# Autonomous floor scrubber robot

**Who needs it**
- Contract cleaners and building operators short of night staff. The machine scrubs and dries hard floors by itself, then docks to charge, drain and refill.
- 1,000 a year.

**Cleaning**
- Scrubbed path at least 450 mm wide, pressed down with at least 20 kg.
- Floor left dry, in turns too.
- 33 litres of clean water, 24 of dirty.
- At least 1.2 m/s on the level; 8% ramps with full tanks.
- 24 V supply; three hours at 480 W average; recharged within 2.5 hours.

**Size and mass**
- Passes a 900 mm doorway and turns round in a 1.2 m aisle.
- No higher than 1.2 m, so that staff see over it.
- At most 175 kg without water.

**Existing dock**
- Sprung contacts 430 and 474 mm above the floor, 30 A. Docking error is 50 mm sideways and 5 mm in height.
- Fills at up to 3 bar over a 20 mm spigot on the centre line, its mouth 353 mm up and pointing 9 degrees down.
- Open sump 225 mm ahead of the contacts, 88 mm right of centre.

**People and handling**
- Works among people and near stairs.
- If it touches something at 0.25 m/s, it stops with under 100 N on it. The front bears a 250 N push.
- Emergency stop to ISO 13850.
- The handle bears 400 N pressed down.

**Surroundings**
- Indoors, 0 to 40 °C; wet, with alkaline cleaner and some kitchen grease.

**Cost and making**
- Works cost up to 9,000 euros.
- Built by a sheet-metal and plastics shop. It presses and cuts rubber but can't cast liquid resins. Assembly is by hand.

The designer's answer:

**What the wheels have to move**

1. **Worst load.** I allow 157 kg dry. With both tanks full that is 157 + 33 + 24 = 214 kg. An 8% ramp asks 214 × 9.81 × 0.08 = 168 N, and rolling at 2% another 42 N.

**Turning in a 1.2 m aisle**

2. **Two driven wheels near the middle, one caster ahead.** The nose is the farthest point from the axle's middle, at 522 mm, so the machine turns within 1,045 mm. With the axle at the tail, a body 820 mm long would sweep about 1.5 m. Three wheels stand on any floor without suspension, which a fourth would need.

3. **Motors inside the wheels.** The wheel brackets' inner faces are 184 mm from the centre line, and the squeegee's links take 58 mm of that. The 126 mm left is too short for a 200 W motor in line with its gearbox. Direct-drive hubs give 2 × 10 N m / 0.075 m = 267 N against 210 N. The brakes hold 2 × 12 / 0.075 = 320 N against 168 N. The tyre's middle lies between the two hub bearings.

4. **Skids against rearing.** The tails of the wheel guards stand 24 mm above the floor, 152 mm behind the axle, and land after about 9 degrees. I estimate balance at 13 degrees with the clean tank full.

**Scrubbing 450 mm between wheels and caster**

5. **Two discs, not one.** Discs of 258 mm, 262 mm apart, span 520 mm. A single 520 mm disc on the same centre would run into the wheel brackets.

6. **A floating deck.** Two parallel links keep it level. The deck weighs about 19 kg (plate 9, motors 7, the rest 3), and two springs add 40 to 87 N, so the brushes press with 23 to 28 kg. At friction 0.3 each takes 137 N × 0.3 × 0.107 m = 4.4 N m of its motor's 5.

**Drying in turns**

7. **A wide squeegee that swings.** On the spot, the brushes' outer edge runs at √(131² + 183²) + 129 = 354 mm radius, and the blade's tip at √(385² + 151²) = 414 mm. The squeegee swings 10 degrees each way and rocks 2 degrees. Its knobs sit in slots that open aft, so a snagged squeegee slips out.

8. **NBR blades and tyres.** Cast polyurethane would wear longer, but this maker can't cast it. NBR bears grease and can be die cut or pressed.

**57 litres over two wheels**

9. **Tanks one behind the other.** Side by side, 33 kg standing 100 mm off centre would load one wheel 132 N more than the other. Here both tanks stay on the centre line.

10. **Cleaned water goes back.** The 24-litre tank fills before 33 litres are spent, so a second pump returns water through a cartridge filter.

11. **Rotomoulded HDPE.** One cheap tool makes each closed tank; injection moulding would need two halves and a long welded seam. The recovery tank has 7 mm walls and cross beads against the vacuum.

**Meeting the dock**

12. **Tail and drain.** Two nickel-plated copper strips, 147 × 21 mm, take the docking error. A contactor keeps them dead until the dock answers. A sprung-shut ball valve drains the dirty tank by gravity through a bent stainless pipe ending over the sump.

**Seeing, and touching gently**

13. **Sensors first, bumper last.** A 3D lidar, two planar lidars, cameras and ultrasonics slow the machine near anything. The bumper slides 18 mm against springs of 24 to 71 N and trips a switch after 1 mm. Stopping from 1.4 m/s would need a far longer bumper.

**A frame without dedicated tools**

14. **Laser-cut sheet.** A 12 mm steel base plate carries welded brackets below and 5 mm bent uprights above. A tube frame would need mitred joints and added pads for every unit. The top plate, lid liner and electronics tray are aluminium, which keeps mass low where it would tip the machine.

15. **One 60 Ah battery.** 24 V × 60 Ah / 480 W = 3.0 h. A second 16 kg pack would bring the machine to 173 kg and strain the cost aim.

16. **Moulded ABS covers.** At 1,000 a year, moulds give bosses and screw seats directly; formed sheet would need trimming and bonded bosses each time.

**Making**

- Frame, brackets, links and straps: laser cut, bent where needed; draw parts flat with constant thickness. Chassis parts are welded in a jig, then powder coated.
- Covers: injection moulded ABS, with draft and walls of mostly 3 to 4 mm. Slides in the mould form the bumper's two camera windows.
- Wheel hubs: sand-cast iron, bores turned in one set-up. Axles: turned C45, milled for flats and key.
- Squeegee beam: die-cast aluminium, drilled in a jig.
- Tyres: compression moulded. Blades, tank mat and splash skirts: die cut.
- Bought: hub motor sets, brush motors, actuators, pumps, valves, vacuum motor, battery, computer, sensors, caster and fasteners.

**Cables and hoses**

- Power runs from the battery's front to an electronics tray ahead of the tanks. Signals climb the uprights.
- Leads to the lid have slack loops; those to the deck need slack for its travel. The suction hose is clipped to the right upright, clear of the tyre.

**Assembly**

1. Weld and coat the chassis; fit caster, bumper bar and switch.
2. Pin on the deck, then the squeegee's fork, links and carrier.
3. Build the wheels on the bench and fit them; attach the squeegee.
4. Mount pumps, valves and battery.
5. Raise uprights and shelf, set in the tanks, lay hoses and test for leaks.
6. Fit the electronics tray and cables.
7. Fit shells, handle, skirts, bumper and lid.
8. Plug in the last leads through the front opening, close it, calibrate and test.

**Service**

- Brushes hold by magnets, and the squeegee by two knobs.
- The strainer opens behind a rear hatch; the electronics behind a screwed front panel.
- The battery slides out aft after the rear shell, rear stop, strainer, squeegee actuator and the hoses behind it come off.

**Check against the brief**

- Scrubbed width: 520 mm overall; to be tested, because 4 mm lies between the discs until the bristles spread.
- Scrubbing load: 23 kg at least by the sum above; to be tested. Past 14 mm of bristle wear the deck no longer reaches the floor.
- Dry floor: covered on paper; to be tested. The blade's last 54 mm at each end has no backing and may fold; if so, beam and strap must reach farther out. NBR's wear is also open.
- Water: clean 0.079 m² × 0.415 m = 33 litres; both tanks to be tested by filling.
- Speed: 178 rpm gives 1.4 m/s; met by the motor's rating.
- Ramp: 267 N leaves 57 N for squeegee and brush drag; to be tested.
- Three hours: 3.0 h at 480 W on paper, with a new battery run quite flat and no reserve; to be tested. As it ages it falls short, so the pack must grow before release. With vacuum and brushes at their ratings, 720 W in all, it runs two hours.
- Recharge: the electronics take 3.4 of the 30 A, so 60 Ah / 26.6 A = 2.3 h before the charge tapers; to be tested. The larger pack takes longer: past 66 Ah they must sleep meanwhile, and past 75 Ah even the full 30 A can't fill it in 2.5 h.
- Doorway: met, 775 mm of 900. Aisle: met, 1,045 mm of 1,200. Height: met, 1,070 mm of 1,200 with the lid shut. Mass: 157 kg allowed of 175; to be weighed.
- Dock: nominal positions met. Whether the filler finds the spigot at 50 mm of error, and seals at 3 bar, is to be tested.
- Touch: the wheels run on the wet film, and braking shifts weight to the caster, which leaves them about 60%. At grip 0.3 it stops in 0.25² / (2 × 0.6 × 0.3 × 9.81) = 18 mm. That is the whole stroke, before the switch's 1 mm and any reaction time; missed on a wet floor, unless tests show more grip. That can hurt a person, so before release the bumper needs a longer stroke, sized from the longest stop measured on a wet floor, with both tanks full and with only the dirty one full, reaction time included, and springs that stay under 100 N to its end. This may lengthen the nose and widen the turn. The model still has the 18 mm stroke. Sides, tail and squeegee tips have no touch switch; they need one, or proof that they push with under 100 N.
- 250 N on the front: 250 × 152 / 4 = 9.5 N m bends the bar to 27 MPa of the steel's 235; met by the bar at the middle. The ABS bumper before it, and the corners, are to be tested.
- Stairs: to be tested. The depth camera and the two cameras in the bumper watch the floor ahead. The bumper's cameras sit in its steep front, 93 mm up, and look level to within a degree. With a field 60 degrees high they see the floor from 93 / tan 29° = 168 mm ahead; on the slope above they would face 49 degrees up and miss it altogether. The machine could fall down a stair, and from so low an edge is seen at a slant, so stops from 1.4 m/s at a wet stair edge are part of the test before release. At the grip above they take 1.4² / (2 × 0.6 × 0.3 × 9.81) = 0.56 m plus reaction; unless the edge is seen sooner, the machine must slow near stairs.
- Emergency stop: two break contacts drop the motor supply and apply the brakes, but the key at push frees them whatever the button does. ISO 13850 wants the stop to override that, so this feed must pass through the button too; conformity to be tested.
- Handle: up to about 160 MPa in its aluminium core, below yield. It sags some 5 mm and lands on the key housing 2 mm below; the gap must outgrow the sag, or the housing be made to bear its share; to be tested. Pressed square to the bar, 400 N can also lift the caster, and the skids then bear.
- Surroundings: to be tested, above all the ABS covers under alkaline cleaner and grease, and charging near 0 °C. The cleaner etches bare aluminium, so brush hubs and yoke need a coating, which isn't in the model yet.
- Cost: not costed; parts and labour must be priced against the 9,000 euros. Flat sheet parts, rotomoulded tanks, one battery and no suspension serve it.

design.py (build123d, millimetres) builds the pieces and their assembly, and ends with product, the parts list, where each made piece names the folder of its shop programs. Its other words: bodies: what moves as one, the first standing still; joins: how the copies of a body hold; joints: a tree, each at 0 in the pose drawn; stops: copies that meet at the end of a range; loops: pins that close a linkage; couples: gears, screws, belts and cables; followers: pushed along until they touch; rolls: how it runs on the floor; springs: their two ends; cables: drawn only; order: each copy with the way it comes from, and how far; show: about six seconds of the product at work; along: threaded on before the wire is fixed; carries: the load of its use; yearly: how many are made in a year; spec: the ratings, loads, sizes and flows of such a product; drives: what moves each axis; tools: tool points with their payload. Part 1 of 5:

FILE: design.py
"""X points to the robot's right, y forward and z up, from the floor under the middle of the drive axle."""
import math
from contextlib import contextmanager
from functools import cache

from build123d import *
from build123d.topology import SkipClean


# ---------------------------------------------------------------- skin
WALL, THIN = 4, 3  # large shells, small covers
BOND = 0.15  # bond line under covers
DRAFT = 1.5
LEAN = math.tan(math.radians(1))  # draft of the flanks
WAIST = 105  # y at which the oval of the back runs into the flank
BACK = [  # z, half width, y of the back, fullness of the oval
    (30, 315, -238, 2.15), (200, 314, -238, 2.15), (400, 309.5, -234, 2.15), (600, 299, -223, 2.05),
    (700, 291.5, -213, 2.0), (800, 280.5, -201, 2.0), (870, 270, -192, 2.15), (950, 255, -183, 2.65), (1040, 236, -172, 3.05)]
FRONT = [  # z, half width, y at which the flank runs into the oval, y of the front, fullness
    (180, 313, 284, 452, 1.9), (400, 307, 228, 426, 2.25), (600, 294, 168, 404, 2.7), (740, 282.5, 138, 376, 2.9),
    (865, 266, 122, 335, 2.8), (970, 246.5, 116, 296, 2.7)]
BULGE, FLARE = 8, 22  # the lower back stands proud of the upper, the skirt proud of that
CREASE = [566, 564.5, 560, 552, 541, 526, 506, 481, 450, 413, 371, 327, 288, 262, 250, 246, 245]  # z, from the middle round to the flank
FLARE_FOOT = [180, 180, 179, 177, 174, 169, 161, 153, 147, 143, 141, 140, 139, 138, 138, 138, 138]
FLARE_TOP = 199
LAP = WALL + 0.3  # the grey shells lie this far under the black one's face
SEAM = [(-200, 874), (10, 710), (112, 593), (212, 402), (275, 198)]  # y, z: the swept edge, in two arcs
ARCH = [(-280, 175.5), (-205, 161), (-152, 142), (-129, 116), (-120, 80), (-112, 54), (-98, 41)]
SKIRT_EDGE = [(28, 38), (98, 134), (98, 196)]
SPLIT_Y, SHELL_FOOT, GAP = 98, 196, 1.5
TOP_SLOPE = 17
TOP = Pos(0, SPLIT_Y, 939) * Rot(-TOP_SLOPE, 0, 0)  # the plane of the lid's seam
RECESS_Y, RECESS_Z = -187, (286, 385)
STRIP, STRIP_Z, STRIP_Y, STUD_X = (147, 21, 2), (430, 474), -228, 50
SPIGOT = Pos(0, RECESS_Y - 5, 362) * Rot(99, 0, 0)
REAR_SLOT, REAR_SLOT_Z = (144, 24), 552
CHIN_CAMERA = Pos(0, -242.5, 514) * Rot(118, 0, 0)
HATCH, HATCH_Z, HATCH_SCREWS = (127, 88), 241, [(x, z) for x in (-57, 57) for z in (224,)]
VENT_Y, VENT_Z, VENT_PITCH, VENT_SHIFT, VENT_LENGTHS = 4, 286, 5.6, -2.4, (44, 48, 50, 50, 50, 50, 48, 44)
FLANK_SCREWS, TOP_SCREW = [(95, 565), (252, 222)], (80, 846)  # y, z and x, z
SHELL_LUG_X = (295.5, 311.9)  # faces of the lugs behind the flank screws
GROOVE, GROOVE_FOOT, GROOVE_WIDTH, GROOVE_DEPTH = [(-68, 530), (53, 410), (121, 236)], (129, 185), 56, 40
SPINE, SPINE_Z = (1, 0.5), (612, 700, 790, 880)  # the seam down the middle of the back: width and depth
REAR_CAMERA_Z, DOCK_SENSOR_Z, BLANK_AT, SONAR_AT = 700, 597, (-162, 585), (22, 786)
FLAP, FLAP_Z = (155, 45), 894
POD_Y = 23
POD_CAMERA = Pos(285.5, POD_Y, 831.5) * Rot(0, 127, 0)
PANEL_TOP, PANEL_HALF = 592, (196, 92)  # half width at its foot and top
CORNER_Y, CORNER_TOP = (303, 358), 212
HEAD = Pos(0, 371, 834) * Rot(-35, 0, 0)  # top face of the sensor housing
HEAD_WIDTH, HEAD_FRONT, GUARD_T = 132, 38, 3  # width
HEAD_SCREWS, HEAD_SEAT_Y = [(x, 778) for x in (-54, 54)], 330
SCOOP = [(460, 734), (340, 740), (322, 900)]  # y, z: the front is cut back round the sensor housing
KEY_Z, KEY_GUARD, KEY_NOTCH = 946, (19, 4), (26, 4)  # half width of the arch round the key and how far it stands out, half width and height of the notch under it
LID_RINGS = [(238, -277, 243, 2.75), (216, -271, 207, 2.5), (178, -238, 184, 2.15)]  # half width, back, front, fullness
LID_HEIGHTS, LID_TILT, LID_OPEN = (50, 66), 3.4, 80
LID_FACE = Pos(0, 0, LID_HEIGHTS[1]) * Rot(LID_TILT, 0, 0)
SCREEN, SCREEN_V, STOP_V = (254, 186), -30, -175  # screen width
BLOCK_HALF, BLOCK_FRONT, BLOCK_BACK = 75, -241, -295
HINGE_V, HINGE_W, LINER_W, LINER, TOP_T, LEAF_W = -282, 7, 12, 4, 4, 8.5
LID_BOSSES = [(s * x, v) for s in (-1, 1) for x, v in ((150, 62), (150, -110), (62, -205))]
BLOCK_PEGS = [(x, -251) for x in (-14, 14)]
RIM_SCREWS = [(s * 214, v) for s in (-1, 1) for v in (-70, -22, 30, 85)]
HANDLE = Pos(0, -230, 988) * Rot(-13, 0, 0)
HANDLE_BAR = (30, 27)  # wide, high
HANDLE_LINE, HANDLE_MITRE = (238, 100, 128, 197), 38  # half width, corner radius, length and x of the ends, which follow the shell
THUMB_X, TONGUE_X, TONGUE_SCREWS, CORE = 126, 187, (222, 288), 12  # tongues and core
BUMPER_BACK, BUMPER_TOP = 337, 152
BUMPER_TRAVEL = 18
BUMPER_ROWS = [(55, 309, 521), (62, 308, 520), (69, 302, 509), (118, 298, 503), (BUMPER_TOP, 272, 460)]  # z, half width, y of the nose
DROP_TURN, DROP_SEAT = 20, 4.3
DROP_SENSORS = [Pos(s * 160, 476.5, 93) * Rot(0, 0, -s * DROP_TURN) * Rot(-89, 0, 0) for s in (-1, 1)]  # they look level, at the floor ahead; one degree is the seats' draft
SKIRT_ROWS = [(15, 312), (100, 318), (180, 319), (260, 317), (340, 313)]  # y, x of the side skirt, inside which the bumper slides back
MAGNETS = [(y, z) for y in (195, 272) for z in (136, 173)]  # y, z

# ---------------------------------------------------------------- running gear
TRACK, WHEEL_R, TYRE_WIDTHS = 490, 75, (50, 72)  # tread, and at the rim
HUB_D, HUB_BORE, HUB_PCD, HUB_FACE = 128, 110, 119, 97
WEB_X, WEB_Y, WEB_FOOT, WEB_T = 192, (-81, 42), 50, 8  # wheel brackets
AXLE_FLATS, AXLE_KEY = 17, (6, 34, 64)  # key: width, from, to
AXLE_GROOVE = (23.9, 32, 33.3)  # diameter, from, to, for a DIN 471 circlip
CASTER_Y, CASTER_TRAIL, CASTER_R, CASTER_TOP = 373, 26, 40, 108
CASTER_BOLTS = [(x, CASTER_Y + y) for x in (-27, 27) for y in (-40, 40)]
NOSE_Y, NOSE_T, SWITCH_Z, BAR_Y = 424, 8, 121, 464
GUIDE_X, GUIDE_Z, GUIDE_LENGTH, BRACKET_HALF, BRACKET_TOP = 76, 114, 120, 55, 140

# ---------------------------------------------------------------- frame
BASE_Z, BASE_TOP = 200, 212
FRAME_X, FRAME_T, FRAME_Y = 200, 5, (-30, 292)
FRAME_BOLTS = [(s * 224, y) for s in (-1, 1) for y in (-10, 100, 208)]
SHELF_TOP, SHELF_BACK = 400, -170
SHELF_BOLTS = [(y, SHELF_TOP - 23) for y in (-12, 125, 268)]
TRAY_Y, TRAY_FACE, TRAY_BOLTS = 292, 297, [(x, z) for x in (-183, 183) for z in (492, 722)]
BATTERY, BATTERY_STRAP_X, POSTS = (330, 175, 160), 184, {"plus": 148, "minus": 124, "data": -120}
RISER_X, RISER_Y, RISER_Z = 95, 210, (SHELF_TOP - 24, 850)
CLEAN_PORTS = [(-78, -122), (78, -122), (-42, -136)]  # fill, recycled water, outlet
DRAIN_PORTS, FILTER_PORT = [(x, GROOVE[2][0]) for x in (-150, 88)], (42, 165)  # to the drain hose and to the dock drain
TANK_WALL, CLEAN_WALL, TANK_HALF, PARTITION = 7, 5, FRAME_X - 3, 75  # the recovery tank's wall bears the vacuum
TANK_FOOT = SHELF_TOP + 2  # on a rubber mat
NECK, NECK_V, NECK_TOP = (270, 150, 50), 98, 4  # width, depth and corner radius; middle; rim
BEAD, BEAD_Z, BEAD_PITCH = (16, 20, 44), 465, 90  # depth, width at the floor and at the mouth
SERVICE_WAYS = [(s * 131, 110) for s in (-1, 1)]
SUCTION_D, SUCTION_CLIP, CLIP_TAB = 24, (30, 12), (2, 26)  # the hose; its clip, across and wide; the tab, thick and to its screw
SUCTION_X, SUCTION_Y, SUCTION_Z = FRAME_X + FRAME_T + SUCTION_CLIP[0] / 2, 10, 286  # clipped here, the hose falls to the squeegee well behind the tyre
SUCTION_WAY = [(300, 10), (238, 10, 15), (238, -28, 5), (206, -50, 20), (140, -200), (300, -200)]  # the base plate is cut back from where the hose swings
SENSOR_WAYS = [(s * 222, 296) for s in (-1, 1)]
HORN, EXHAUST_Y, TAILPIPE_Y = (47, 42, 76), 312, 298  # the vacuum motor's outlet: aside, below the shelf, length

# ---------------------------------------------------------------- lifts, deck and squeegee
LINK, LINK_RISE, LINK_Z, FORK_HALF = 130, 12, (112, 162), 50
LINK_RUN = math.sqrt(LINK ** 2 - LINK_RISE ** 2)
LINK_ANGLE = math.degrees(math.asin(LINK_RISE / LINK))
PIN_REACH, DECK_PIVOT_Y, SWING_PIVOT_Y = 28, 56, -45
BRUSH_X, BRUSH_Y, BRUSH_D, BRUSH_Z = 131, 183, 258, 29
DECK_Z, DECK_TOP, DECK_R, MOTOR_PCD = 84, 94, 135, 96
YOKE_Y, YOKE_X, YOKE_Z, YOKE_PIN_Z, DECK_FLOAT, HANG_Z = 245, 30, (144, 164), 181, 12, SHELF_TOP - 30
DECK_LIFT, SQUEEGEE_LIFT, SWING = (-8, 43), (-3, 24), 10  # mm at the actuators, and degrees each way, short of the wheel guards
CABLE_Y = SWING_PIVOT_Y - LINK_RUN / 2
ROLL, ROLL_Z, ROLL_WASHER = 2, 130, 2  # the carrier rocks so many degrees each way on its tower, to follow the floor
BEAM_BACK, BEAM_FRONT, BEAM_Z = [(20, -295), (345, -192)], [(16, -246), (345, -168)], (46, 78)
BLADE, BLADE_Z, BLADE_TIP, STRAP_FOOT = 3, (24, 72), (385, -151), 41
CARRIER_Z, PORT_Y, ELBOW_Z, ELBOW_TURN = (95, 105), -268, 130, 25
WING_KNOB, PITCH_BOLT, SUPPORT = (155, -178), (72, -264), (100, -190)
LEVER_X, STRAP_SEAM_X, STRAP_SCREW_X, ADJUSTER_X, THUMB_SCREW_X = 125, 277, 312, -178, -256
CAM_D, CAM_THROW = 7, 1  # eccentric collars draw the strap against the blade

# ---------------------------------------------------------------- finishes
GREY, BLACK, COATED, YELLOW = "#b4bcbc plastic", "#38383a plastic", "#343436 paint", "#d8c428 plastic"
RUBBER, STEEL, ALUMINIUM = "#2c2c2e rubber", "stainless steel", "aluminium"


# ================================================================ features
BOTTOM = (Align.CENTER, Align.CENTER, Align.MIN)
CUT, KEEP = Mode.SUBTRACT, Mode.INTERSECT
UP, DOWN, FORE, AFT, RIGHT, LEFT = (Vector(*v) for v in ((0, 0, 1), (0, 0, -1), (0, 1, 0), (0, -1, 0), (1, 0, 0), (-1, 0, 0)))
SIDES = (-1, 1)


def facing(point, way):
    """A place at point whose z axis points along way."""
    way = Vector(way).normalized()
    return Location(Plane(point, x_dir=(RIGHT - way * way.X) if abs(way.X) < 0.9 else (FORE - way * way.Y), z_dir=way))


def axis_of(place):
    return Plane(place).z_dir


def block(x, y, z):
    """A box between two values on each axis."""
    return Solid.make_box(abs(x[1] - x[0]), abs(y[1] - y[0]), abs(z[1] - z[0]), Plane((min(x), min(y), min(z))))


def rod(d, start, end, place=Location(), draft=0):
    """A round bar along the z axis of place, d across at start; with draft it narrows toward end."""
    plane = Plane(place * Pos(0, 0, start) * Rot(0 if end > start else 180, 0, 0))
    length = abs(end - start)
    if draft:
        return Solid.make_cone(d / 2, d / 2 - length * math.tan(math.radians(draft)), length, plane)
    return Solid.make_cylinder(d / 2, length, plane)


def outline(points):
    """A face through corners (u, v) or (u, v, radius)."""
    face = Face(Wire.make_polygon([p[:2] for p in points]))
    for u, v, radius in (p for p in points if len(p) > 2):
        face = face.fillet_2d(radius, [min(face.vertices(), key=lambda c: math.hypot(c.X - u, c.Y - v))])
    return face if face.normal_at().Z > 0 else -face


def mirrored(half):
    """Corners of a symmetric outline from those of its right half."""
    return half + [(-p[0], *p[1:]) for p in reversed(half) if p[0]]


def prism(face, plane, start, end, draft=0):
    """A face drawn on plane, extruded from start to end along the plane's normal; with draft it narrows toward end."""
    base, way = plane.offset(start) * face, plane.z_dir * (end - start)
    if not draft:
        return Solid.extrude(base, way)
    inset = abs(end - start) * math.tan(math.radians(draft))
    return Solid.make_loft([base.outer_wire(), plane.offset(end) * face.outer_wire().offset_2d(-inset, kind=Kind.INTERSECTION)], ruled=True)


def rounded(width, height, radius, u=0, v=0):
    return outline([(u + a * width / 2, v + b * height / 2, radius) for a, b in ((-1, -1), (1, -1), (1, 1), (-1, 1))])


def turned(section):
    """A body of revolution about z through corners (diameter, z)."""
    return Solid.revolve(Face(Wire.make_polygon([(d / 2, 0, z) for d, z in section])), 360, Axis.Z)


def faceted(faces, inset=0, radius=0, place=Location()):
    """The convex body inside planes (point, outward normal), each set in by inset, with its edges rounded."""
    body = block((-1200, 1200), (-1200, 1200), (-1200, 1200))
    for point, normal in faces:
        body = body.split(Plane(Vector(point) - Vector(normal).normalized() * inset, z_dir=normal), keep=Keep.BOTTOM)
    return place * (body.fillet(radius - inset, body.edges()) if radius > inset else body)


def smooth(rows, z):
    """The values of a table at z, on a smooth curve through its rows."""
    k = max(0, min(sum(row[0] <= z for row in rows) - 1, len(rows) - 2))
    before, a, b, after = rows[max(k - 1, 0)], rows[k], rows[k + 1], rows[min(k + 2, len(rows) - 1)]
    h = b[0] - a[0]
    t = (z - a[0]) / h
    return [(1 + 2 * t) * (1 - t) ** 2 * a[i] + t * t * (3 - 2 * t) * b[i]
            + h * t * (1 - t) * ((1 - t) * (b[i] - before[i]) / (b[0] - before[0]) - t * (after[i] - a[i]) / (after[0] - a[0]))
            for i in range(1, len(a))]


def oval(a, b, fullness, angle):
    s, c = math.sin(math.radians(angle)), math.cos(math.radians(angle))
    r = (abs(s) ** fullness + abs(c) ** fullness) ** (-1 / fullness)
    return a * r * s, b * r * c


def bow(half):
    """A closed section: a curve through the points of its right half and their mirror images, and its chord."""
    points = [Vector(-p.X, p.Y, p.Z) for p in half[:0:-1]] + half
    return Wire([Edge.make_spline(points, parameters=list(range(len(points)))), Edge.make_line(points[-1], points[0])])


def banded(bands):
    """A solid from lofted bands that meet in creases."""
    faces = [face for band in bands for face in Shell.make_loft(band, ruled=len(band) == 2).faces()]
    return Solid(Shell([*faces, Face(bands[0][0]), Face(bands[-1][-1])])).fix()


# ================================================================ the skin
QUARTER, STATIONS = 12, 17  # stations round a quarter oval, and with those on the straight flank


def back_point(k, z, inset=0, proud=0, fuller=0, wider=0):
    a, y, n = smooth(BACK, z)
    if k > QUARTER:
        run = (k - QUARTER) * 47
        return Vector(a + wider - inset + LEAN * run, WAIST + run, z)
    x, depth = oval(a + wider - inset, WAIST - y + proud - inset, n + fuller, 90 * k / QUARTER)
    return Vector(x * (1 - LEAN * depth / a), WAIST - depth, z)


def front_point(k, z, inset=0):
    a, start, y, n = smooth(FRONT, z)
    if k > QUARTER:
        run = (k - QUARTER) * 21 + (k - QUARTER) ** 2 * (start - 110) / 21
        return Vector(a - inset + LEAN * run, start - run, z)
    x, depth = oval(a - inset, y - start - inset, n, 90 * k / QUARTER)
    return Vector(x * (1 - LEAN * depth / a), start + depth, z)


def on_skin(skin, z, x=None, y=None, inset=0, side=1, **shape):
    """The place on a skin at height z and the given x or y, with its z axis pointing outward."""
    low, high = 0, STATIONS - 1
    for _ in range(40):
        k = (low + high) / 2
        p = skin(k, z, inset, **shape)
        low, high = (k, high) if (p.X < abs(x) if y is None else (p.Y < y) == (skin is back_point)) else (low, k)
    normal = (skin(k + 0.01, z, inset, **shape) - p).cross(skin(k, z + 1, inset, **shape) - p) * (1 if skin is back_point else -1)
    side = math.copysign(1, x) if x else side
    return facing((side * p.X, p.Y, z), (side * normal.X * (x != 0), normal.Y, normal.Z))


@cache
def plain_back(inset, low=560, high=1040, proud=0):
    heights = [low + (high - low) * i / 12 for i in range(13)]
    return Solid.make_loft([bow([back_point(k, z, inset, proud) for k in range(STATIONS)]) for z in heights])


@cache
def sculpted_back(inset):
    """The black back: skirt, flare, lower bulge, step and upper back."""
    def row(height, **shape):
        return bow([back_point(k, height(k) - 0.3 * inset, inset, **shape) for k in range(STATIONS)])

    def step(k):
        return CREASE[k] + 20 + k

    skirt = dict(proud=BULGE + FLARE, fuller=0.4, wider=2.5)
    lower = [row(lambda k: FLARE_TOP + (CREASE[k] - FLARE_TOP) * i / 5, proud=BULGE) for i in range(6)]
    upper = [row(lambda k: step(k) + (890 - step(k)) * i / 9) for i in range(10)]
    foot = row(lambda k: FLARE_FOOT[k], **skirt)
    return banded([[row(lambda k: 30, **skirt), foot], [foot, lower[0]], lower, [lower[-1], upper[0]], upper])


@cache
def front_skin(inset):
    heights = [FRONT[0][0] + (FRONT[-1][0] - FRONT[0][0]) * i / 16 for i in range(17)]
    return Solid.make_loft([bow([front_point(k, z, inset) for k in range(STATIONS)]) for z in heights])


def across(edges, half=420):
    """What lies inside a side outline (y, z), right across the robot."""
    return prism(Face(Wire(edges)), Plane.YZ, -half, half)


def lines(*points):
    return [Edge.make_line(a, b) for a, b in zip(points, points[1:])]


def arcs(points, shift=(0, 0)):
    points = [Vector(p) + Vector(shift) for p in points]
    return [Edge.make_three_point_arc(*points[i:i + 3]) for i in range(0, len(points) - 2, 2)]


def behind_seam(shift=(0, 0), foot=SKIRT_EDGE):
    first, last = Vector(SEAM[0]) + Vector(shift), Vector(SEAM[-1]) + Vector(shift)
    return across(arcs(SEAM, shift) + lines(last, *reversed(foot), (foot[0][0], -60), (-400, -60), (-400, 1100), (first.X, 1100), first))


def shelled(outer, room, side=None):
    """A moulding: its outer body less its room, as far as its parting."""
    with SkipClean(), BuildPart() as moulding:
        add(outer)
        add(room, mode=CUT)
        if side:
            add(side, mode=KEEP)
    return moulding.part


def pierced(body, holes):
    """The body with its jig-drilled holes: (place, diameter, depth), each from its place against the place's z axis."""
    with SkipClean(), BuildPart() as piece:
        add(body)
        add([rod(d, 0, -depth, place) for place, d, depth, *_ in holes], mode=CUT)
    return piece.part


def flipped(shape):
    return shape.mirror(Plane.YZ)


def opposite(place):
    """The same place on the other side of the robot."""
    point, way = place.position, axis_of(place)
    return facing((-point.X, point.Y, point.Z), (-way.X, way.Y, way.Z))


def lifted(place, height):
    return place * Pos(0, 0, height)


# ================================================================ shells and covers
# A moulding is given by its forms: outer body, room inside, and the side of the parting on which it lies.
BEHIND = Plane.XZ  # its normal points aft
TOP_SCREWS = [on_skin(back_point, TOP_SCREW[1], x=s * TOP_SCREW[0]) for s in SIDES]
FLANK_SEATS = [facing((s * (on_skin(back_point, z, y=y).position.X - 1.2), y, z), (s, 0, 0)) for y, z in FLANK_SCREWS for s in SIDES]
REAR_CAMERA = on_skin(back_point, REAR_CAMERA_Z, x=0)
DOCK_SENSOR = facing((0, back_point(0, DOCK_SENSOR_Z).Y - 1.2, DOCK_SENSOR_Z), AFT)
BLANK = on_skin(back_point, BLANK_AT[1], x=BLANK_AT[0])
SONARS = [on_skin(back_point, SONAR_AT[1], y=SONAR_AT[0], inset=LAP, side=s) for s in SIDES]
HATCH_SEATS = [on_skin(back_point, z, x=x, proud=BULGE) for x, z in HATCH_SCREWS]


def groove(grow=0):
    """It runs out through the shell's foot."""
    with BuildSketch() as slot:
        SlotArc(Edge.make_three_point_arc(*GROOVE[:2], GROOVE_FOOT), GROOVE_WIDTH + 2 * grow)
    return slot.face()


def back_body(inset):
    """The back with its hollows and bumps, set in by a wall."""
    low, high = RECESS_Z[0] - inset, RECESS_Z[1] + inset
    recess = outline([(-300, low - 4), (RECESS_Y + inset, low, 13 + inset), (RECESS_Y + inset, high, 10 + inset), (-300, high + 4)])
    chin = [((0, -250, 531), (0, -0.35, 1)), ((0, -251.5, 531), (0, -math.sin(math.radians(62)), -math.cos(math.radians(62)))), ((0, -236, 499), (0, -0.2, -1)), ((0, -200, 0), FORE)]
    chin += [((s * 64, -236, 525), (s, -0.9, -0.5)) for s in SIDES]
    with BuildPart() as body:
        add(sculpted_back(inset))
        add(prism(recess, Plane.YZ, -260, 260), mode=CUT)
        add(rod(52 - 2 * inset, -12, -inset, SPIGOT, draft=25))
        for z in STRIP_Z:
            add(prism(rounded(STRIP[0] + 6 + 2 * inset, STRIP[1] + 5 + 2 * inset, 6 + inset, 0, z), BEHIND, 250, -STRIP_Y - inset, DRAFT), mode=CUT)
        add(faceted(chin, inset, 5))
        add(prism(rounded(HATCH[0] + 5 + 2 * inset, HATCH[1] + 14 + 2 * inset, 3 + inset, 0, HATCH_Z + 5), BEHIND, 262, 200, DRAFT)
            - plain_back(THIN + inset, 170, 330, BULGE), mode=CUT)
    return body.part


@cache
def rear_shell_forms():
    arch = across(arcs(ARCH) + lines(ARCH[-1], (SKIRT_EDGE[0][0] + 20, SKIRT_EDGE[0][1] - 0.5), (48, 0), (ARCH[0][0], 0), ARCH[0]))
    lidar_slot = prism(rounded(REAR_SLOT[0] + 2, REAR_SLOT[1] + 2, 6, 0, REAR_SLOT_Z), BEHIND, 256, 200, DRAFT)
    hatchway = prism(rounded(96, 66, 8, 0, HATCH_Z - 2), BEHIND, 256, 222, DRAFT)  # reaches the strainer
    vents = [prism(outline([(VENT_Y + i * VENT_SHIFT + a * length / 2, VENT_Z + i * VENT_PITCH + b * 1.5) for a, b in ((-1, -1), (1, -1), (1, 1), (-1, 1))]), Plane.YZ, s * 314, s * 286)
             for i, length in enumerate(VENT_LENGTHS) for s in SIDES]
    spine = [(back_point(0, z, SPINE[1]).Y, z) for z in SPINE_Z]
    seam = across([Edge.make_spline([Vector(p) for p in spine]), *lines(spine[-1], (-240, SPINE_Z[-1]), (-240, SPINE_Z[0]), spine[0])], SPINE[0] / 2)
    with SkipClean(), BuildPart() as outer:
        add(back_body(0))
        add([arch, seam, lidar_slot, hatchway, prism(groove(), Plane.YZ, -330, -190, 0.7), *vents, *(rod(11, 4, 0, seat) for seat in FLANK_SEATS)], mode=CUT)
    with SkipClean(), BuildPart() as room:
        add(back_body(WALL))
        add([rod(11, -THIN - WALL + 1, -9.5, seat, draft=25) for seat in HATCH_SEATS], mode=CUT)
        y, z = FLANK_SCREWS[0]  # where the flank leans most, a pad bears on the lug
        pad = Pos(SHELL_LUG_X[0] + 0.15, y, z) * Rot(0, 0, -0.6) * prism(outline([(-70, -7), (8, -6), (8, 6), (-70, 7)]), Plane.YZ, 0, 12)
        add([pad, flipped(pad)], mode=CUT)
    return outer.part, room.part, behind_seam()


REAR_SHELL_HOLES = [
    (lifted(DOCK_SENSOR, 2), 14, 16), (lifted(REAR_CAMERA, 2), 24, 10), (lifted(BLANK, 2), 30.2, 12), (lifted(SPIGOT, 2), 20.5, 12), (lifted(CHIN_CAMERA, 2), 12, 10),
    *((lifted(seat, 2), 4.5, 10) for seat in FLANK_SEATS), *((lifted(seat, 2), 4, 10) for seat in TOP_SCREWS), *((seat, 2.3, 12) for seat in HATCH_SEATS),
    *((facing((s * STUD_X, STRIP_Y - 42, z), AFT), 5.5, 50) for s in SIDES for z in STRIP_Z)]


def make_rear_shell():
    return pierced(shelled(*rear_shell_forms()), REAR_SHELL_HOLES)


def hatch_forms():
    with BuildPart() as outer:
        add(plain_back(0.1, 170, 330, BULGE))
        add(prism(rounded(*HATCH, 2.5, 0, HATCH_Z + 3), BEHIND, 220, 260), mode=KEEP)
        add([prism(rounded(10, 12, 2, s * HATCH[0] / 2, HATCH_Z + 3 - HATCH[1] / 2), BEHIND, 220, 260) for s in SIDES], mode=CUT)
    return outer.part, plain_back(THIN - 0.05, 160, 340, BULGE), None


HATCH_HOLES = [(lifted(seat, 2), 3.2, 8) for seat in HATCH_SEATS]


def make_hatch():
    return pierced(shelled(*hatch_forms()), HATCH_HOLES)


def trough_forms():
    floor = lambda depth: plain_back(depth, 140, 600)
    outer = (prism(groove(THIN + 1), Plane.YZ, -330, -150, 0.7) & Pos(-310, 0, SHELL_FOOT + 1) * Rot(0, -0.7, 0) * block((-50, 200), (-200, 200), (0, 400))) - floor(GROOVE_DEPTH + THIN)
    room = prism(groove(0.3), Plane.YZ, -335, -150, 0.7) - floor(GROOVE_DEPTH)
    return outer, room, sculpted_back(WALL + BOND)


DRAIN_PORT = facing((-on_skin(back_point, GROOVE[2][1], y=GROOVE[2][0], inset=GROOVE_DEPTH).position.X, *GROOVE[2]), LEFT)
CLIP_SEAT = on_skin(back_point, 465, y=14, inset=GROOVE_DEPTH, side=-1)
TROUGH_HOLES = [(lifted(DRAIN_PORT, 3), 48, 130), (lifted(CLIP_SEAT, 2), 6.2, 8)]


def make_hose_trough():
    return pierced(shelled(*trough_forms()), TROUGH_HOLES)


def rim_opening(way):
    """The opening in the flange under the lid, from the split toward the back (-1) or the front (1)."""
    return prism(outline(mirrored([(204, -way * 30), (200, way * 110, 60), (120, 205 if way > 0 else -238, 50)])), Plane(TOP), -30, 1)


ABOVE_SEAM = TOP * block((-400, 400), (-500, 500), (0, 300))
UPPER_PULL = TOP_SLOPE + 1.5


@cache
def upper_shell_forms():
    pull = lambda y, z: Plane(Pos(0, y, z) * Rot(90 - UPPER_PULL, 0, 0))
    with BuildPart() as outer:
        add(plain_back(LAP))
        add(ABOVE_SEAM, mode=CUT)
        add(behind_seam((-22, -20), [(98, 100)]) & block((-400, 400), (-400, 400), (0, 900)), mode=CUT)
        add(block((-400, 400), (0, 200), (500, 592)).rotate(Axis((0, 98, 592), (1, 0, 0)), -TOP_SLOPE - 4), mode=CUT)
        add(prism(rounded(FLAP[0] - 20, FLAP[1] - 12, 15), pull(-186, FLAP_Z), 20, -40, DRAFT), mode=CUT)
        add(prism(outline(mirrored([(BLOCK_HALF + 2, 8), (BLOCK_HALF + 2, -22, 3)])), Plane(TOP * Rot(90, 0, 0)), 300, 250, 2.5), mode=CUT)
        for s in SIDES:  # the tongues of the handle's core pass here
            add(prism(rounded(34, 20, 4, s * 194, 4.3), Plane(HANDLE * Rot(90 - 2.5, 0, 0)), -100, -160, 3), mode=CUT)
    with BuildPart() as room:
        add(plain_back(LAP + WALL, 550, 1045))
        add(Pos(axis_of(TOP) * -WALL) * ABOVE_SEAM, mode=CUT)
        add(rim_opening(-1))
        add([rod(15, -LAP - 2, -LAP - WALL - 3, seat, draft=25) for seat in TOP_SCREWS], mode=CUT)
    return outer.part, room.part, block((-400, 400), (-400, SPLIT_Y - GAP / 2), (400, 1200))


KEY_WAY = Pos(0, back_point(0, KEY_Z, LAP).Y, KEY_Z - 4) * Rot(90 - UPPER_PULL, 0, 0)
UPPER_SHELL_HOLES = [
    (lifted(KEY_WAY, 30), 24, 44), *((lifted(seat, 2), 24, 10) for seat in SONARS), *((lifted(seat, -LAP + 1), 2.8, 12) for seat in TOP_SCREWS),
    *((lifted(on_skin(back_point, 860, y=POD_Y, inset=LAP, side=s), 2), 16, 10) for s in SIDES),
    *((TOP * Pos(x, v, 1), 5.5, 7) for x, v in RIM_SCREWS if v < 0)]


def make_upper_shell():
    return pierced(shelled(*upper_shell_forms()), UPPER_SHELL_HOLES)


def panel_outline(grow=0):
    return outline(mirrored([(PANEL_HALF[0] + 6 + grow, SHELL_FOOT - 24), (PANEL_HALF[1] + grow, PANEL_TOP + grow, 45 + grow)]))


FOOT_TABS = [(s * 219, 370) for s in SIDES]
REBATE, LEDGE = WALL + THIN + BOND, 16  # the panel is the door to the electrics, and is screwed to a ledge so deep and wide
PANEL_SCREWS = [on_skin(front_point, z, x=s * x, inset=WALL) for x, z in ((173, 250), (102, 520)) for s in SIDES]


def scoop(inset):
    (front, lip), (y, z), (back, top) = SCOOP
    return prism(outline([(front, lip - inset), (y - inset, z - inset, 14 + inset), (back - inset, top), (front, top)]), Plane.YZ, -260, 260)


@cache
def front_shell_forms():
    foot = Pos(0, 400, SHELL_FOOT) * Rot(0.7, 0, 0)
    below = foot * block((-400, 400), (-400, 200), (-60, 0))
    with BuildPart() as outer:
        add(front_skin(0))
        add([ABOVE_SEAM, below, scoop(0)], mode=CUT)
        add(prism(panel_outline(2), BEHIND, -460, -360, DRAFT) - front_skin(REBATE), mode=CUT)
        add(prism(panel_outline(2 - LEDGE), BEHIND, -460, -360, DRAFT), mode=CUT)
        notch = outline([(CORNER_Y[0] - 3, 180), (CORNER_Y[0], CORNER_TOP, 4), (CORNER_Y[1], CORNER_TOP, 4), (CORNER_Y[1] + 3, 180)])
        add(prism(rounded(80, 56, 8, 0, 795), BEHIND, -345, -318, DRAFT), mode=CUT)  # for the leads
        add([prism(notch, Plane.YZ, s * 320, s * 262, 1) for s in SIDES], mode=CUT)
    with BuildPart() as room:
        add(front_skin(WALL))
        add(Pos(axis_of(TOP) * -WALL) * ABOVE_SEAM, mode=CUT)
        add(rim_opening(1))
        add([below, scoop(WALL)], mode=CUT)
        add(prism(panel_outline(2 + WALL), BEHIND, -460, -360, DRAFT) - front_skin(REBATE + WALL), mode=CUT)
        add([rod(11, -REBATE + 0.5, -REBATE - 2.5, seat, draft=30) for seat in PANEL_SCREWS], mode=CUT)
        for x, y in FOOT_TABS:
            add(prism(outline([(x - 12, y - 12 - 400), (x + 12, y - 12 - 400), (x + 14, 30), (x - 14, 30)]), Plane(foot), 0, WALL - 0.1), mode=CUT)
        add([rod(12, 5, 0, facing((x, HEAD_SEAT_Y, z), FORE), draft=10) for x, z in HEAD_SCREWS], mode=CUT)
    ahead = block((-400, 400), (SPLIT_Y + GAP / 2, 600), (100, 1100)) - behind_seam((GAP, 0.5), [(SEAM[-1][0] + 20, 90)])
    return outer.part, room.part, ahead


PANEL_NOTCH = facing((0, front_point(0, PANEL_TOP - 7, REBATE + WALL).Y, PANEL_TOP - 7), FORE)  # takes the sprue away
FRONT_SHELL_HOLES = [
    (lifted(PANEL_NOTCH, 50), 9, 55), *((facing((x, HEAD_SEAT_Y - 2, z), AFT), 5.2, 20) for x, z in HEAD_SCREWS),
    *((facing((x, y, SHELL_FOOT - 2), DOWN), 5.5, 8) for x, y in FOOT_TABS), *((TOP * Pos(x, v, 1), 5.5, 7) for x, v in RIM_SCREWS if v > 0),
    *((seat, 2.8, 15) for seat in PANEL_SCREWS)]
PANEL_HOLES = [(lifted(seat, 2), 3.9, 8) for seat in PANEL_SCREWS]


def make_front_shell():
    return pierced(shelled(*front_shell_forms()), FRONT_SHELL_HOLES)


def front_panel_forms():
    with BuildPart() as outer:
        add(front_skin(WALL))
        add(prism(panel_outline(), BEHIND, -360, -460, 1), mode=KEEP)
        add(block((-300, 300), (300, 500), (100, SHELL_FOOT + 0.5)), mode=CUT)
    return outer.part, front_skin(WALL + THIN), None


def make_front_panel():
    return pierced(shelled(*front_panel_forms()), PANEL_HOLES)


def pod_forms():
    faces = [((298.5, 0, 849), (0.83, 0, 0.555)), (POD_CAMERA.position, axis_of(POD_CAMERA)), ((270, 0, 813), (0.015, 0, -1)), ((205, 0, 0), LEFT)]
    faces += [((268, POD_Y + s * 43, 815), (0.12, s, 0.13)) for s in SIDES]
    return faceted(faces, 0, 7), faceted(faces, THIN, 7), block((150, 400), (-90, 120), (700, 1020)) - plain_back(LAP - BOND)


POD_HOLES = [(lifted(POD_CAMERA, 2), 12, 8)]


def make_right_pod():
    return pierced(shelled(*pod_forms()), POD_HOLES)


def make_left_pod():
    return flipped(make_right_pod())


HEAD_FACE = HEAD * Pos(0, HEAD_FRONT, 0) * Rot(-84, 0, 0)  # the face that looks down and ahead; its y runs down
DEPTH_CAMERA, FRONT_CAMERA = HEAD_FACE * Pos(0, 50, 0), HEAD_FACE * Pos(0, 20, 0)
LIDAR_SCREWS = [(x, y) for x in (-24, 24) for y in (5 - 18, 5 + 18)]  # Livox Mid-360 pattern, 48 x 36


def sensor_housing_forms():
    faces = [(HEAD.position, axis_of(HEAD)), (HEAD_FACE.position, axis_of(HEAD_FACE)), ((0, 375, 744), (0, 0.1, -1)), ((0, 305, 0), AFT), ((0, 336, 861), (0, 0.05, 1))]
    faces += [((s * HEAD_WIDTH / 2, 370, 800), (s, 0.08, 0)) for s in SIDES]
    with BuildPart() as outer:
        add(faceted(faces, 0, 6))
        add(prism(rounded(84, 17, 8), Plane(facing(DEPTH_CAMERA.position, FORE)), 12, -12, 2), mode=CUT)
    with BuildPart() as room:
        add(faceted(faces, THIN, 6))
        for x, z in HEAD_SCREWS:
            seat = facing((x, HEAD_SEAT_Y, z), FORE)
            add(rod(9.8, 60, 0, seat, draft=0.55) - rod(4.4, -1, 48, seat, draft=0.55), mode=CUT)
    return outer.part, room.part, scoop(-0.1)


SENSOR_HOUSING_HOLES = [(lifted(FRONT_CAMERA, 14), 12, 20), (HEAD * Pos(0, 0, 2), 14, 8), *((HEAD * Pos(x, y, 2), 3.4, 8) for x, y in LIDAR_SCREWS)]


def make_sensor_housing():
    return pierced(shelled(*sensor_housing_forms()), SENSOR_HOUSING_HOLES)


def flap_forms():
    with BuildPart() as outer:
        add(plain_back(LAP - 6, 840, 950))
        add(prism(rounded(*FLAP, FLAP[1] / 2 - 0.5, 0, FLAP_Z), BEHIND, 165, 205, 1), mode=KEEP)
        with BuildSketch(BEHIND.offset(160)):
            SlotArc(Edge.make_three_point_arc((-64, FLAP_Z - 4), (0, FLAP_Z + 2), (64, FLAP_Z - 4)), 3.5)
            with Locations((0, FLAP_Z + 2)):
                SlotOverall(26, 3.5, rotation=90)
        extrude(amount=50, mode=CUT)
    return outer.part, plain_back(LAP - BOND, 830, 960), None


def make_filler_flap():
    return shelled(*flap_forms())


KEY_SWITCH = Pos(0, -219, KEY_Z) * Rot(104, 0, 0)


def handle_mount_forms():
    def body(inset):
        top, foot = 972.5 - inset, 917 + inset
        shape = outline(mirrored([(84 - 4 * inset, top, 1.5), (64 - inset, top - 10 + 0.6 * inset, 12), (45 - 0.6 * inset, foot, 14 - inset),
                                  (KEY_NOTCH[0] + 0.6 * inset, foot), (KEY_NOTCH[0] - 2 + 0.6 * inset, foot + KEY_NOTCH[1])]))
        with BuildPart() as mount:
            add(prism(shape, BEHIND, 150, 240, 0.7))
            add(lifted(KEY_SWITCH, -inset) * block((-150, 150), (-150, 150), (0, 60)), mode=CUT)
        return mount.part

    def arch(half, foot, start, end):
        return prism(outline(mirrored([(half, foot), (half, KEY_Z + half, half - 0.5)])), BEHIND, start, end, 1)

    guard = arch(KEY_GUARD[0], 923, 208, 236) - arch(KEY_GUARD[0] - 2.4, 915, 238, 206) - lifted(KEY_SWITCH, KEY_GUARD[1]) * block((-50, 50), (-50, 50), (0, 40))
    return body(0) + guard, body(THIN), block((-150, 150), (-300, -140), (880, 1010)) - plain_back(LAP - BOND)


HANDLE_MOUNT_HOLES = [(lifted(KEY_SWITCH, 2), 19.2, 8)]


def make_handle_mount():
    return pierced(shelled(*handle_mount_forms()), HANDLE_MOUNT_HOLES)


HANDLE_RIBS = [(x, 0, 1.8, 26) for x in (-100, -35, 35, 100)] + [(s * (HANDLE_LINE[0] + 8), 102, 10, 1.8) for s in SIDES]  # they grip the core

def handle_half_forms(lower=False):
    side, turn, end, tip = HANDLE_LINE

    def body(inset, past):
        half, high = HANDLE_BAR[0] / 2 - inset, HANDLE_BAR[1] / 2 - inset
        with BuildPart() as bar:
            with BuildLine():
                FilletPolyline(*((s * x, y) for s in SIDES for x, y in ((tip - 20, end), (side, end), (side, 0))[::-s]), radius=[24, turn, turn, 24])
            with BuildSketch(Plane((20 - tip, end, 0), x_dir=AFT, z_dir=LEFT)):
                add(outline(mirrored([(half + 0.1, -2 - inset), (half - 0.5, high, 9 - inset)])))
            sweep()
            for s in SIDES:
                mitre = Pos(s * (tip - past), end, 0) * Rot(0, 0, 90 - s * (90 + HANDLE_MITRE)) * Rot(0, 1 if lower else 5, 0)
                add(mitre * block((-40, 0), (-26, 26), (-20, 20)), mode=CUT)
        return bar.part

    with BuildPart() as room:
        add(body(THIN, 1))
        add([prism(rounded(width, depth, 0.4, x, y), Plane.XY, 11, CORE / 2 + 0.05, 1) for x, y, width, depth in HANDLE_RIBS], mode=CUT)
        if lower:  # the thumb control's screws clamp through bosses
            add([rod(8, 11, CORE / 2 + 0.05, Pos(x - THUMB_X, 0, 0), draft=1) for x in (-12, 12)], mode=CUT)
            add([rod(4.5, 0, 20, Pos(x - THUMB_X, 0, 0)) for x in (-12, 0, 12)])
    return body(0, 0), room.part, block((-400, 400), (-100, 300), (0, 100))


def make_handle_top():
    return shelled(*handle_half_forms())


def make_handle_bottom():
    return shelled(*handle_half_forms(lower=True))


def lid_body(inset):
    def ring(a, back, front, n, place, shrink):
        points = [oval(a - shrink, (front - back) / 2 - shrink, n, 360 * k / 40 + 180) for k in range(40)]
        return place * Wire([Edge.make_spline([Vector(x, v + (front + back) / 2) for x, v in points], periodic=True, parameters=list(range(41)))])

    tilted = lambda height: Pos(0, 0, height) * Rot(LID_TILT, 0, 0)
    return Solid.make_loft([ring(*LID_RINGS[0], Pos(0, 0, GAP - 1), inset * 1.05), ring(*LID_RINGS[1], tilted(LID_HEIGHTS[0] - 0.7 * inset), inset * 0.8),
                            ring(*LID_RINGS[2], tilted(LID_HEIGHTS[1] - inset), inset * 0.25)], ruled=True)


def boss(x, y, foot, top, d, pilot, depth):
    """A cored screw boss that hangs from top down to foot."""
    seat = Pos(x, y, foot)
    return rod(d + 2 * (top - foot) * math.tan(math.radians(0.6)), top - foot, 0, seat, draft=0.6) - rod(pilot, -0.01, depth, seat, draft=0.3)


@cache
def lid_forms():
    with BuildPart() as outer:
        add(lid_body(0))
        add(prism(rounded(2 * BLOCK_HALF + 5, 80, 3, 0, BLOCK_FRONT - 37.5), Plane.XY, 70, -2, 1), mode=CUT)
        add(prism(rounded(SCREEN[0] - 14, SCREEN[1] - 14, 6, 0, SCREEN_V), Plane.XY, 85, 50, DRAFT), mode=CUT)
        add(prism(rounded(140, 24, 8, 0, 220), Plane.XY, 70, 0, DRAFT), mode=CUT)  # finger hold
    with BuildPart() as room:
        add(lid_body(THIN + 0.5))
        for x, v in LID_BOSSES:
            top = LID_HEIGHTS[1] + v * math.tan(math.radians(LID_TILT))
            add(boss(x, v, LINER_W + LINER, top, 10.5, 6, top - LINER_W - LINER - 4), mode=CUT)
    return outer.part, room.part, block((-400, 400), (-400, 400), (GAP, 200))


STOP_SEAT = LID_FACE * Pos(0, STOP_V, 0)
LID_HOLES = [(lifted(STOP_SEAT, 26), 22.3, 36)]


def make_lid():
    return pierced(shelled(*lid_forms()), LID_HOLES)


def hinge_cover_forms():
    faces = [((0, BLOCK_BACK, -15), (0, -1, 0.03)), ((0, -293, 27), (0, -0.46, 0.89)), ((0, BLOCK_FRONT, 0), (0, 1, 0.012)), ((0, 0, -40), DOWN)]
    faces += [((s * BLOCK_HALF, 0, 0), (s, 0, 0.012)) for s in SIDES]
    with BuildPart() as room:
        add(faceted(faces, 2.5, 3.5))
        add(prism(rounded(70, 12, 1, 0, BLOCK_FRONT), Plane.XY, -10, LINER_W + LINER + 8, 1))
        add(prism(rounded(132, 12, 1, 0, BLOCK_FRONT), Plane.XY, -10, 11, 1))
        for x, v in BLOCK_PEGS:
            seat = LINER_W + LINER + 1.5  # on a rubber grommet, which grips the peg
            rib = prism(rounded(11, 2.4, 0.5, x, v), Plane.XY, 56, seat, 0.6)
            add([rib, rod(5.9, 56, LINER_W - 1.5, Pos(x, v, 0), draft=0.52)], mode=CUT)
    side = across(lines((-330, -15), (-289, -15), (-286, TOP_T + 0.6), (-200, TOP_T + 0.6), (-200, 100), (-330, 100), (-330, -15)))
    return faceted(faces, 0, 3.5), room.part, side


def make_hinge_cover():
    return shelled(*hinge_cover_forms())


BUMPER_BOSSES, BUMPER_BAR_TOP = [(s * x, y) for s in SIDES for x, y in ((101, 430), (176, 361))], 137
BUMPER_RIBS, BAR_T, BAR_FOOT = (-86, -30, 30, 86), 6, 66  # the ribs carry a knock to the bar


@cache
def bumper_forms():
    def body(inset):
        rows = []
        for (z, a, nose), drop in zip(BUMPER_ROWS, (0.3, 0.5, 0.5, 0.4, 1)):
            points = [oval(a - inset, nose - inset - BUMPER_BACK + 25, 2.15, 9 * k) for k in range(11)]
            rows.append(bow([Vector(x, BUMPER_BACK - 25 + y, z - drop * inset) for x, y in points]))
        return Solid.make_loft(rows, ruled=True)

    with BuildPart() as outer:
        add(body(0))
        add(Pos(0, BUMPER_BACK, BUMPER_ROWS[0][0]) * Rot(-0.7, 0, 0) * block((-400, 400), (-80, 0), (-20, 140)), mode=CUT)
        window = prism(rounded(62, 24, 8), Plane(DROP_SENSORS[1]), 25, -22, DRAFT)
        add([window, flipped(window)], mode=CUT)
    with BuildPart() as room:
        add(body(THIN + 0.5))
        for place in DROP_SENSORS:  # flat seats, which run up into the slope so that the core draws downward
            add(prism(outline([(-38, -30), (38, -30), (37, 17, 10), (-37, 17, 10)]), Plane(place), -DROP_SEAT, 8), mode=CUT)
        add([boss(x, y, BUMPER_BAR_TOP, BUMPER_TOP, 8.4, 2.8, 11.2) for x, y in BUMPER_BOSSES], mode=CUT)
        back = BAR_Y + BAR_T
        add([prism(outline([(x - 1.7, back), (x + 1.7, back), (x + 1.7, 540), (x - 1.7, 540)]), Plane.XY, BUMPER_TOP - 2, BAR_FOOT, 0.55) for x in BUMPER_RIBS], mode=CUT)
    return outer.part, room.part, block((-400, 400), (200, 600), (BUMPER_ROWS[0][0] + 0.5, 300))


def make_bumper():
    return shelled(*bumper_forms())


LUG_X = 303  # face of the lugs that the skirts' magnets hold on


def side_skirt_forms():
    def body(inset):
        section = [(20, 0), (62, 0), (72, 7.5), (108, 7.5), (120, 0), (152, 0), (158, -3), (210, -4)]  # z, and how far the face stands out: the rub strip
        return Solid.make_loft([Wire.make_polygon([(250, y, 20), *((x + out - inset, y, z) for z, out in section), (250, y, 210)]) for y, x in SKIRT_ROWS])

    edge = outline([(32, 40), (54, 73), (24, 73, 4), (44, 107, 4), (78, 107), (99.5, 134), (99.5, 194, 2), (300, 194, 2), (300, 152), (332, 152, 2), (332, 57, 2)])
    with BuildPart() as outer:
        add(body(0))
        add(prism(edge, Plane.YZ, 280, 335), mode=KEEP)
    with BuildPart() as room:
        add(body(THIN))
        for y, z in MAGNETS:
            seat = facing((LUG_X + 0.2, y, z), RIGHT)
            depth = 8 if z > 160 else 11
            add(rod(21, depth + 8, 0, seat, draft=1) - rod(15.3, -1, 3.8, seat, draft=0.6) - rod(11, 3, depth, seat, draft=1), mode=CUT)
    return outer.part, room.part, None


def make_right_skirt():
    return shelled(*side_skirt_forms())


def make_left_skirt():
    return flipped(make_right_skirt())


# ================================================================ frame, all of it
# A hole at a thread's major diameter is tapped: 3, 4, 5, 6 and 8.
def plate(face, low, high, holes=(), windows=(), plane=Plane.XY):
    """A flat plate with round holes (u, v, diameter) and windows."""
    with BuildPart() as piece:
        with BuildSketch(plane.offset(low)):
            add(face)
            for u, v, d in holes:
                with Locations((u, v)):
                    Circle(d / 2, mode=CUT)
            if windows:
                add(list(windows), mode=CUT)
        extrude(amount=high - low)
    return piece.part


def band(path, t, radius=None):
    """The section of a bent sheet: t thick on the left of the path, with one inner radius at every bend."""
    points = [Vector(p) for p in path]
    ways = [(b - a).normalized() for a, b in zip(points, points[1:])]
    lefts = [Vector(-w.Y, w.X) for w in ways]
    near, far = [(points[0].X, points[0].Y)], [tuple(points[0] + lefts[0] * t)[:2]]
    for p, a, b, m, n in zip(points[1:], ways, ways[1:], lefts, lefts[1:]):
        q, r, to_left = p + (m + n) * (t / (1 + m.dot(n))), radius or t, a.cross(b).Z > 0
        near.append((p.X, p.Y, r + t * to_left))
        far.append((q.X, q.Y, r + t * (not to_left)))
    return outline(near + [(points[-1].X, points[-1].Y), tuple(points[-1] + lefts[-1] * t)[:2]] + far[::-1])


def bent(section, plane, start, end, holes=(), trim=None, cuts=()):
    """A bent sheet: its section extruded, trimmed, and pierced by holes (place, diameter, depth)."""
    with BuildPart() as piece:
        add(prism(section, plane, start, end))
        if trim:
            add(trim, mode=KEEP)
        if holes or cuts:
            add([*cuts, *(rod(d, 0.5, -depth - 0.5, place) for place, d, depth in holes)], mode=CUT)
    return piece.part


def around(count, diameter, start=0):
    return [(diameter / 2 * math.cos(a), diameter / 2 * math.sin(a)) for a in (math.radians(start + 360 * k / count) for k in range(count))]


def spots(place, points):
    return [place * Pos(*p) for p in points]


def corners(width, height):
    return [(a * width / 2, b * height / 2) for a in SIDES for b in SIDES]


def on_base(x, y, turn=0):
    return Pos(x, y, BASE_TOP) * Rot(0, 0, turn)


def under_base(x, y, turn=0):
    return Pos(x, y, BASE_Z) * Rot(0, 0, turn) * Rot(180, 0, 0)


def on_tray(x, z):
    return facing((x, TRAY_FACE, z), FORE)


FOOT = 3  # thickness of the feet of bought units
SILENCER_AT, COUPLING_AT = on_base(-RISER_X - HORN[0], EXHAUST_Y), on_base(-254, GROOVE[2][0])
BASE_UNITS = {  # name: places, and the holes of its foot
    "Water pump": ([on_base(x, 345) for x in (-68, 88)], corners(58, 56)),
    "Water valve": ([on_base(176, 335), on_base(-216, -68, 90)], [(0, -23), (0, 23)]),
    "Drain valve": ([on_base(*DRAIN_PORTS[1])], [(-78, 0), (0, 27)]),
    "Drain coupling": ([COUPLING_AT], [(0, -33), (0, 33)]),
    "Silencer": ([SILENCER_AT], [(0, -42), (0, 42)]),
    "Strainer": ([on_base(0, -152)], [(-34, 0), (34, 0)]),
    "Inertial unit": ([on_base(10, 330)], [(-24, 0), (24, 0)]),
    "Corner sensor": ([under_base(s * 277, 330.5, 90 - s * 90) for s in SIDES], [(-36, -10), (-36, 10)])}
FRONT_LIDAR, FRONT_LIDAR_HOLES, FRONT_LIDAR_FOOT = under_base(0, 392), [(-28, -4), (28, -4)], 8  # screwed from above
COMPUTER_AT, DRIVE_AT, CONVERTER_AT = on_tray(0, 552), on_tray(95, 675), on_tray(-32, 690)
FUSE_AT, CONTACTORS = on_tray(150, 430) * Rot(0, 0, -90), [on_tray(s * 150, 530) * Rot(0, 0, -90) for s in SIDES]  # charge and main contactor
TRAY_UNITS = {  # all that is live stands here, ahead of the tanks and above the pumps
    "Navigation computer": ([COMPUTER_AT], corners(158, 80)),
    "Wheel drive": ([DRIVE_AT], corners(140, 70)),
    "Converter": ([CONVERTER_AT], [(-42, 0), (42, 0)]),
    "Main fuse": ([FUSE_AT], [(-38, 0), (38, 0)]),
    "Contactor": (CONTACTORS, [(-31, 0), (31, 0)])}
BOARD, BOARD_AT, BOARD_RISE = (210, 110, 1.6), on_tray(0, 425), 7
BOARD_HOLES = [(x, y) for x in (-100, 0, 100) for y in (-50, 50)]
SOCKETS = {  # keyed, entered from the front; the board's y runs down
    "battery": (82, 31), "contactor": (82, 43), "right brush": (52, 43), "left brush": (22, 43), "vacuum": (-22, 43),
    **{name: (-46 - 14 * k, 47) for k, name in enumerate(("dosing pump", "recycling pump", "drain valve", "dosing valve"))},
    **{name: (-96, 18 - 14 * k) for k, name in enumerate(("fill valve", "charge contactor", "main contactor", "brakes", "light"))},
    **{name: (-84 + 17 * k, -47) for k, name in enumerate(("stop", "left sonar", "waste level", "dock sensor", "bumper"))},
    **{name: (13 + 15 * k, -47) for k, name in enumerate(("CAN", "clean level", "thumb", "right sonar"))},
    "key": (80, -47), "converter": (82, -31), "deck lift": (95, -14), "squeegee lift": (95, 12)}
STRAP_SCREWS = [(s * BATTERY_STRAP_X, y) for s in SIDES for y in (-18, 18)]
VACUUM_AT = Pos(-RISER_X, RISER_Y, SHELF_TOP - FRAME_T) * Rot(180, 0, 0)
VACUUM_HOLES = around(3, 146, 60)
BATTERY_STOPS, STOP_HOLES = [Pos(0, s * (BATTERY[1] / 2 + 6), 0) for s in SIDES], [(-60, 0), (60, 0)]


def foot_holes(units):
    return [spot.position for places, holes in units.values() for place in places for spot in spots(place, holes)]


def make_base_plate():
    edge = outline(mirrored([(100, -214, 150), (212, -142, 150), (264, -44, 80), (264, 160, 10), (298, 172, 6), (298, 298, 6), (255, 304, 6), (255, 354, 6), (210, 386, 60), (150, 408, 100), (60, 427, 200)]))
    tapped = foot_holes(BASE_UNITS) + [spot.position for stop in BATTERY_STOPS for spot in spots(stop, STOP_HOLES)]
    holes = [(p.X, p.Y, 5) for p in tapped] + [(*p, 5) for p in STRAP_SCREWS + FOOT_TABS] + [(*p, 8) for p in FRAME_BOLTS]
    holes += [(s * BRUSH_X, BRUSH_Y, 92) for s in SIDES] + [(*p, 34) for p in SERVICE_WAYS] + [(0, CABLE_Y, 38), (0, 0, 16.3)] + [(*p, 20) for p in SENSOR_WAYS]
    holes += [(*DRAIN_PORTS[1], DRAIN_PIPE[0] + 0.4), (SILENCER_AT.position.X, TAILPIPE_Y, 36)] + [(p.position.X, p.position.Y, 5.5) for p in spots(FRONT_LIDAR, FRONT_LIDAR_HOLES)]
    return plate(edge, BASE_Z, BASE_TOP, holes, [rounded(52, 48, 10, 0, YOKE_Y), outline(SUCTION_WAY)])


DRAIN_PIPE, PIPE_BEND, PIPE_ANGLE = (22, 1.5), 44, 60  # diameter and wall
PIPE_Z, PIPE_SLANT = (BASE_TOP + 14, 168, 56), 145  # its top, its first corner and its mouth; the length from corner to corner


def make_drain_pipe():
    """It leads over the deck and ends between the drive wheels, over the dock's sump and well ahead of the squeegee."""
    (x, y), (top, knee, mouth) = DRAIN_PORTS[1], PIPE_Z
    aft, drop = (PIPE_SLANT * f(math.radians(PIPE_ANGLE)) for f in (math.sin, math.cos))
    with BuildPart() as pipe:
        with BuildLine():
            FilletPolyline((x, y, top), (x, y, knee), (x, y - aft, knee - drop), (x, y - aft, mouth), radius=PIPE_BEND)
        with BuildSketch(Plane((x, y, top))):
            Circle(DRAIN_PIPE[0] / 2)
            Circle(DRAIN_PIPE[0] / 2 - DRAIN_PIPE[1], mode=CUT)
        sweep()
    return pipe.part


GUARD_SCREWS, SKID_T, SKID_Z, SKID_TAIL = [(164, 62), (164, 84)], 6, 24, -152  # x, z of the screws


def make_right_wheel_bracket():
    """In the middle of its axle hole; x points outward."""
    with BuildSketch() as hole:
        Circle(10.15)
        Rectangle(AXLE_FLATS + 0.3, 30, mode=KEEP)
    return bent(band([(-42, WEB_Y[0]), (0, WEB_Y[0]), (0, WEB_Y[1]), (-42, WEB_Y[1])], WEB_T, 1.5 * WEB_T), Plane.XY, WEB_FOOT - WHEEL_R, BASE_Z - WHEEL_R,
                [(facing((x - WEB_X, WEB_Y[0], z - WHEEL_R), AFT), 6, WEB_T) for x, z in GUARD_SCREWS], cuts=[prism(hole.face(), Plane.YZ, -WEB_T - 1, 1)])


def make_left_wheel_bracket():
    return flipped(make_right_wheel_bracket())


def make_right_wheel_guard():
    """Its tail is the anti-tip skid: it lands after 9 degrees, and with the clean tank full the robot balances at 13."""
    face = prism(outline([(154, 15), (272, 15), (272, 66, 6), (196, 66, 6), (190, 94, 6), (154, 94, 6)]), BEHIND, 60, 170)
    plan = prism(outline([(150, -60), (150, SKID_TAIL), (200, SKID_TAIL, 10), (212, -124, 10), (280, -124), (280, -60)]), Plane.XY, 0, 110)
    holes = [(facing((x, WEB_Y[0] - SKID_T, z), AFT), 6.6, SKID_T) for x, z in GUARD_SCREWS]
    return bent(band([(SKID_TAIL - 5, SKID_Z), (WEB_Y[0], SKID_Z), (WEB_Y[0], 100)], SKID_T), Plane.YZ, 145, 285, holes, face & plan)


def make_left_wheel_guard():
    return flipped(make_right_wheel_guard())


def make_caster_bracket():
    """Its uprights stand behind the bumper's stroke."""
    back, front = 276, BUMPER_BACK - BUMPER_TRAVEL - 3
    shape = prism(outline([(back, 100), (NOSE_Y, 100), (NOSE_Y, BRACKET_TOP), (front, BRACKET_TOP, 12), (front, BASE_Z), (back, BASE_Z)]), Plane.YZ, -60, 60)
    return bent(band([(-BRACKET_HALF, BASE_Z), (-BRACKET_HALF, CASTER_TOP), (BRACKET_HALF, CASTER_TOP), (BRACKET_HALF, BASE_Z)], 5), BEHIND, -270, -440,
                [(Pos(x, y, CASTER_TOP + 5), 9, 5) for x, y in CASTER_BOLTS], shape)


GUIDE_EAR = [(GUIDE_X + 16, GUIDE_Z - 14, 3), (GUIDE_X + 16, GUIDE_Z + 14, 3), (GUIDE_X - 11, GUIDE_Z + 14, 3), (BRACKET_HALF + 5, BRACKET_TOP, 3)]


def make_nose_plate():
    return plate(outline(mirrored(GUIDE_EAR)), -NOSE_Y - NOSE_T, -NOSE_Y, [(0, SWITCH_Z, 12), *((s * GUIDE_X, GUIDE_Z, 16.02) for s in SIDES)], plane=BEHIND)


def slot(length, width, u, v, turn=0):
    with BuildSketch() as hole:
        with Locations((u, v)):
            SlotOverall(length, width, rotation=turn)
    return hole.face()


def make_guide_lug():
    """It holds a guide screw's tail up and down, so that a low push can't cock the bumper, and lets it swing aside when a corner is struck."""
    edge = outline([(BRACKET_HALF, GUIDE_Z - 14), *GUIDE_EAR, (BRACKET_HALF, BRACKET_TOP)])
    return plate(edge, -NOSE_T / 2, NOSE_T / 2, windows=[slot(18, 10.3, GUIDE_X - 1, GUIDE_Z)], plane=BEHIND)
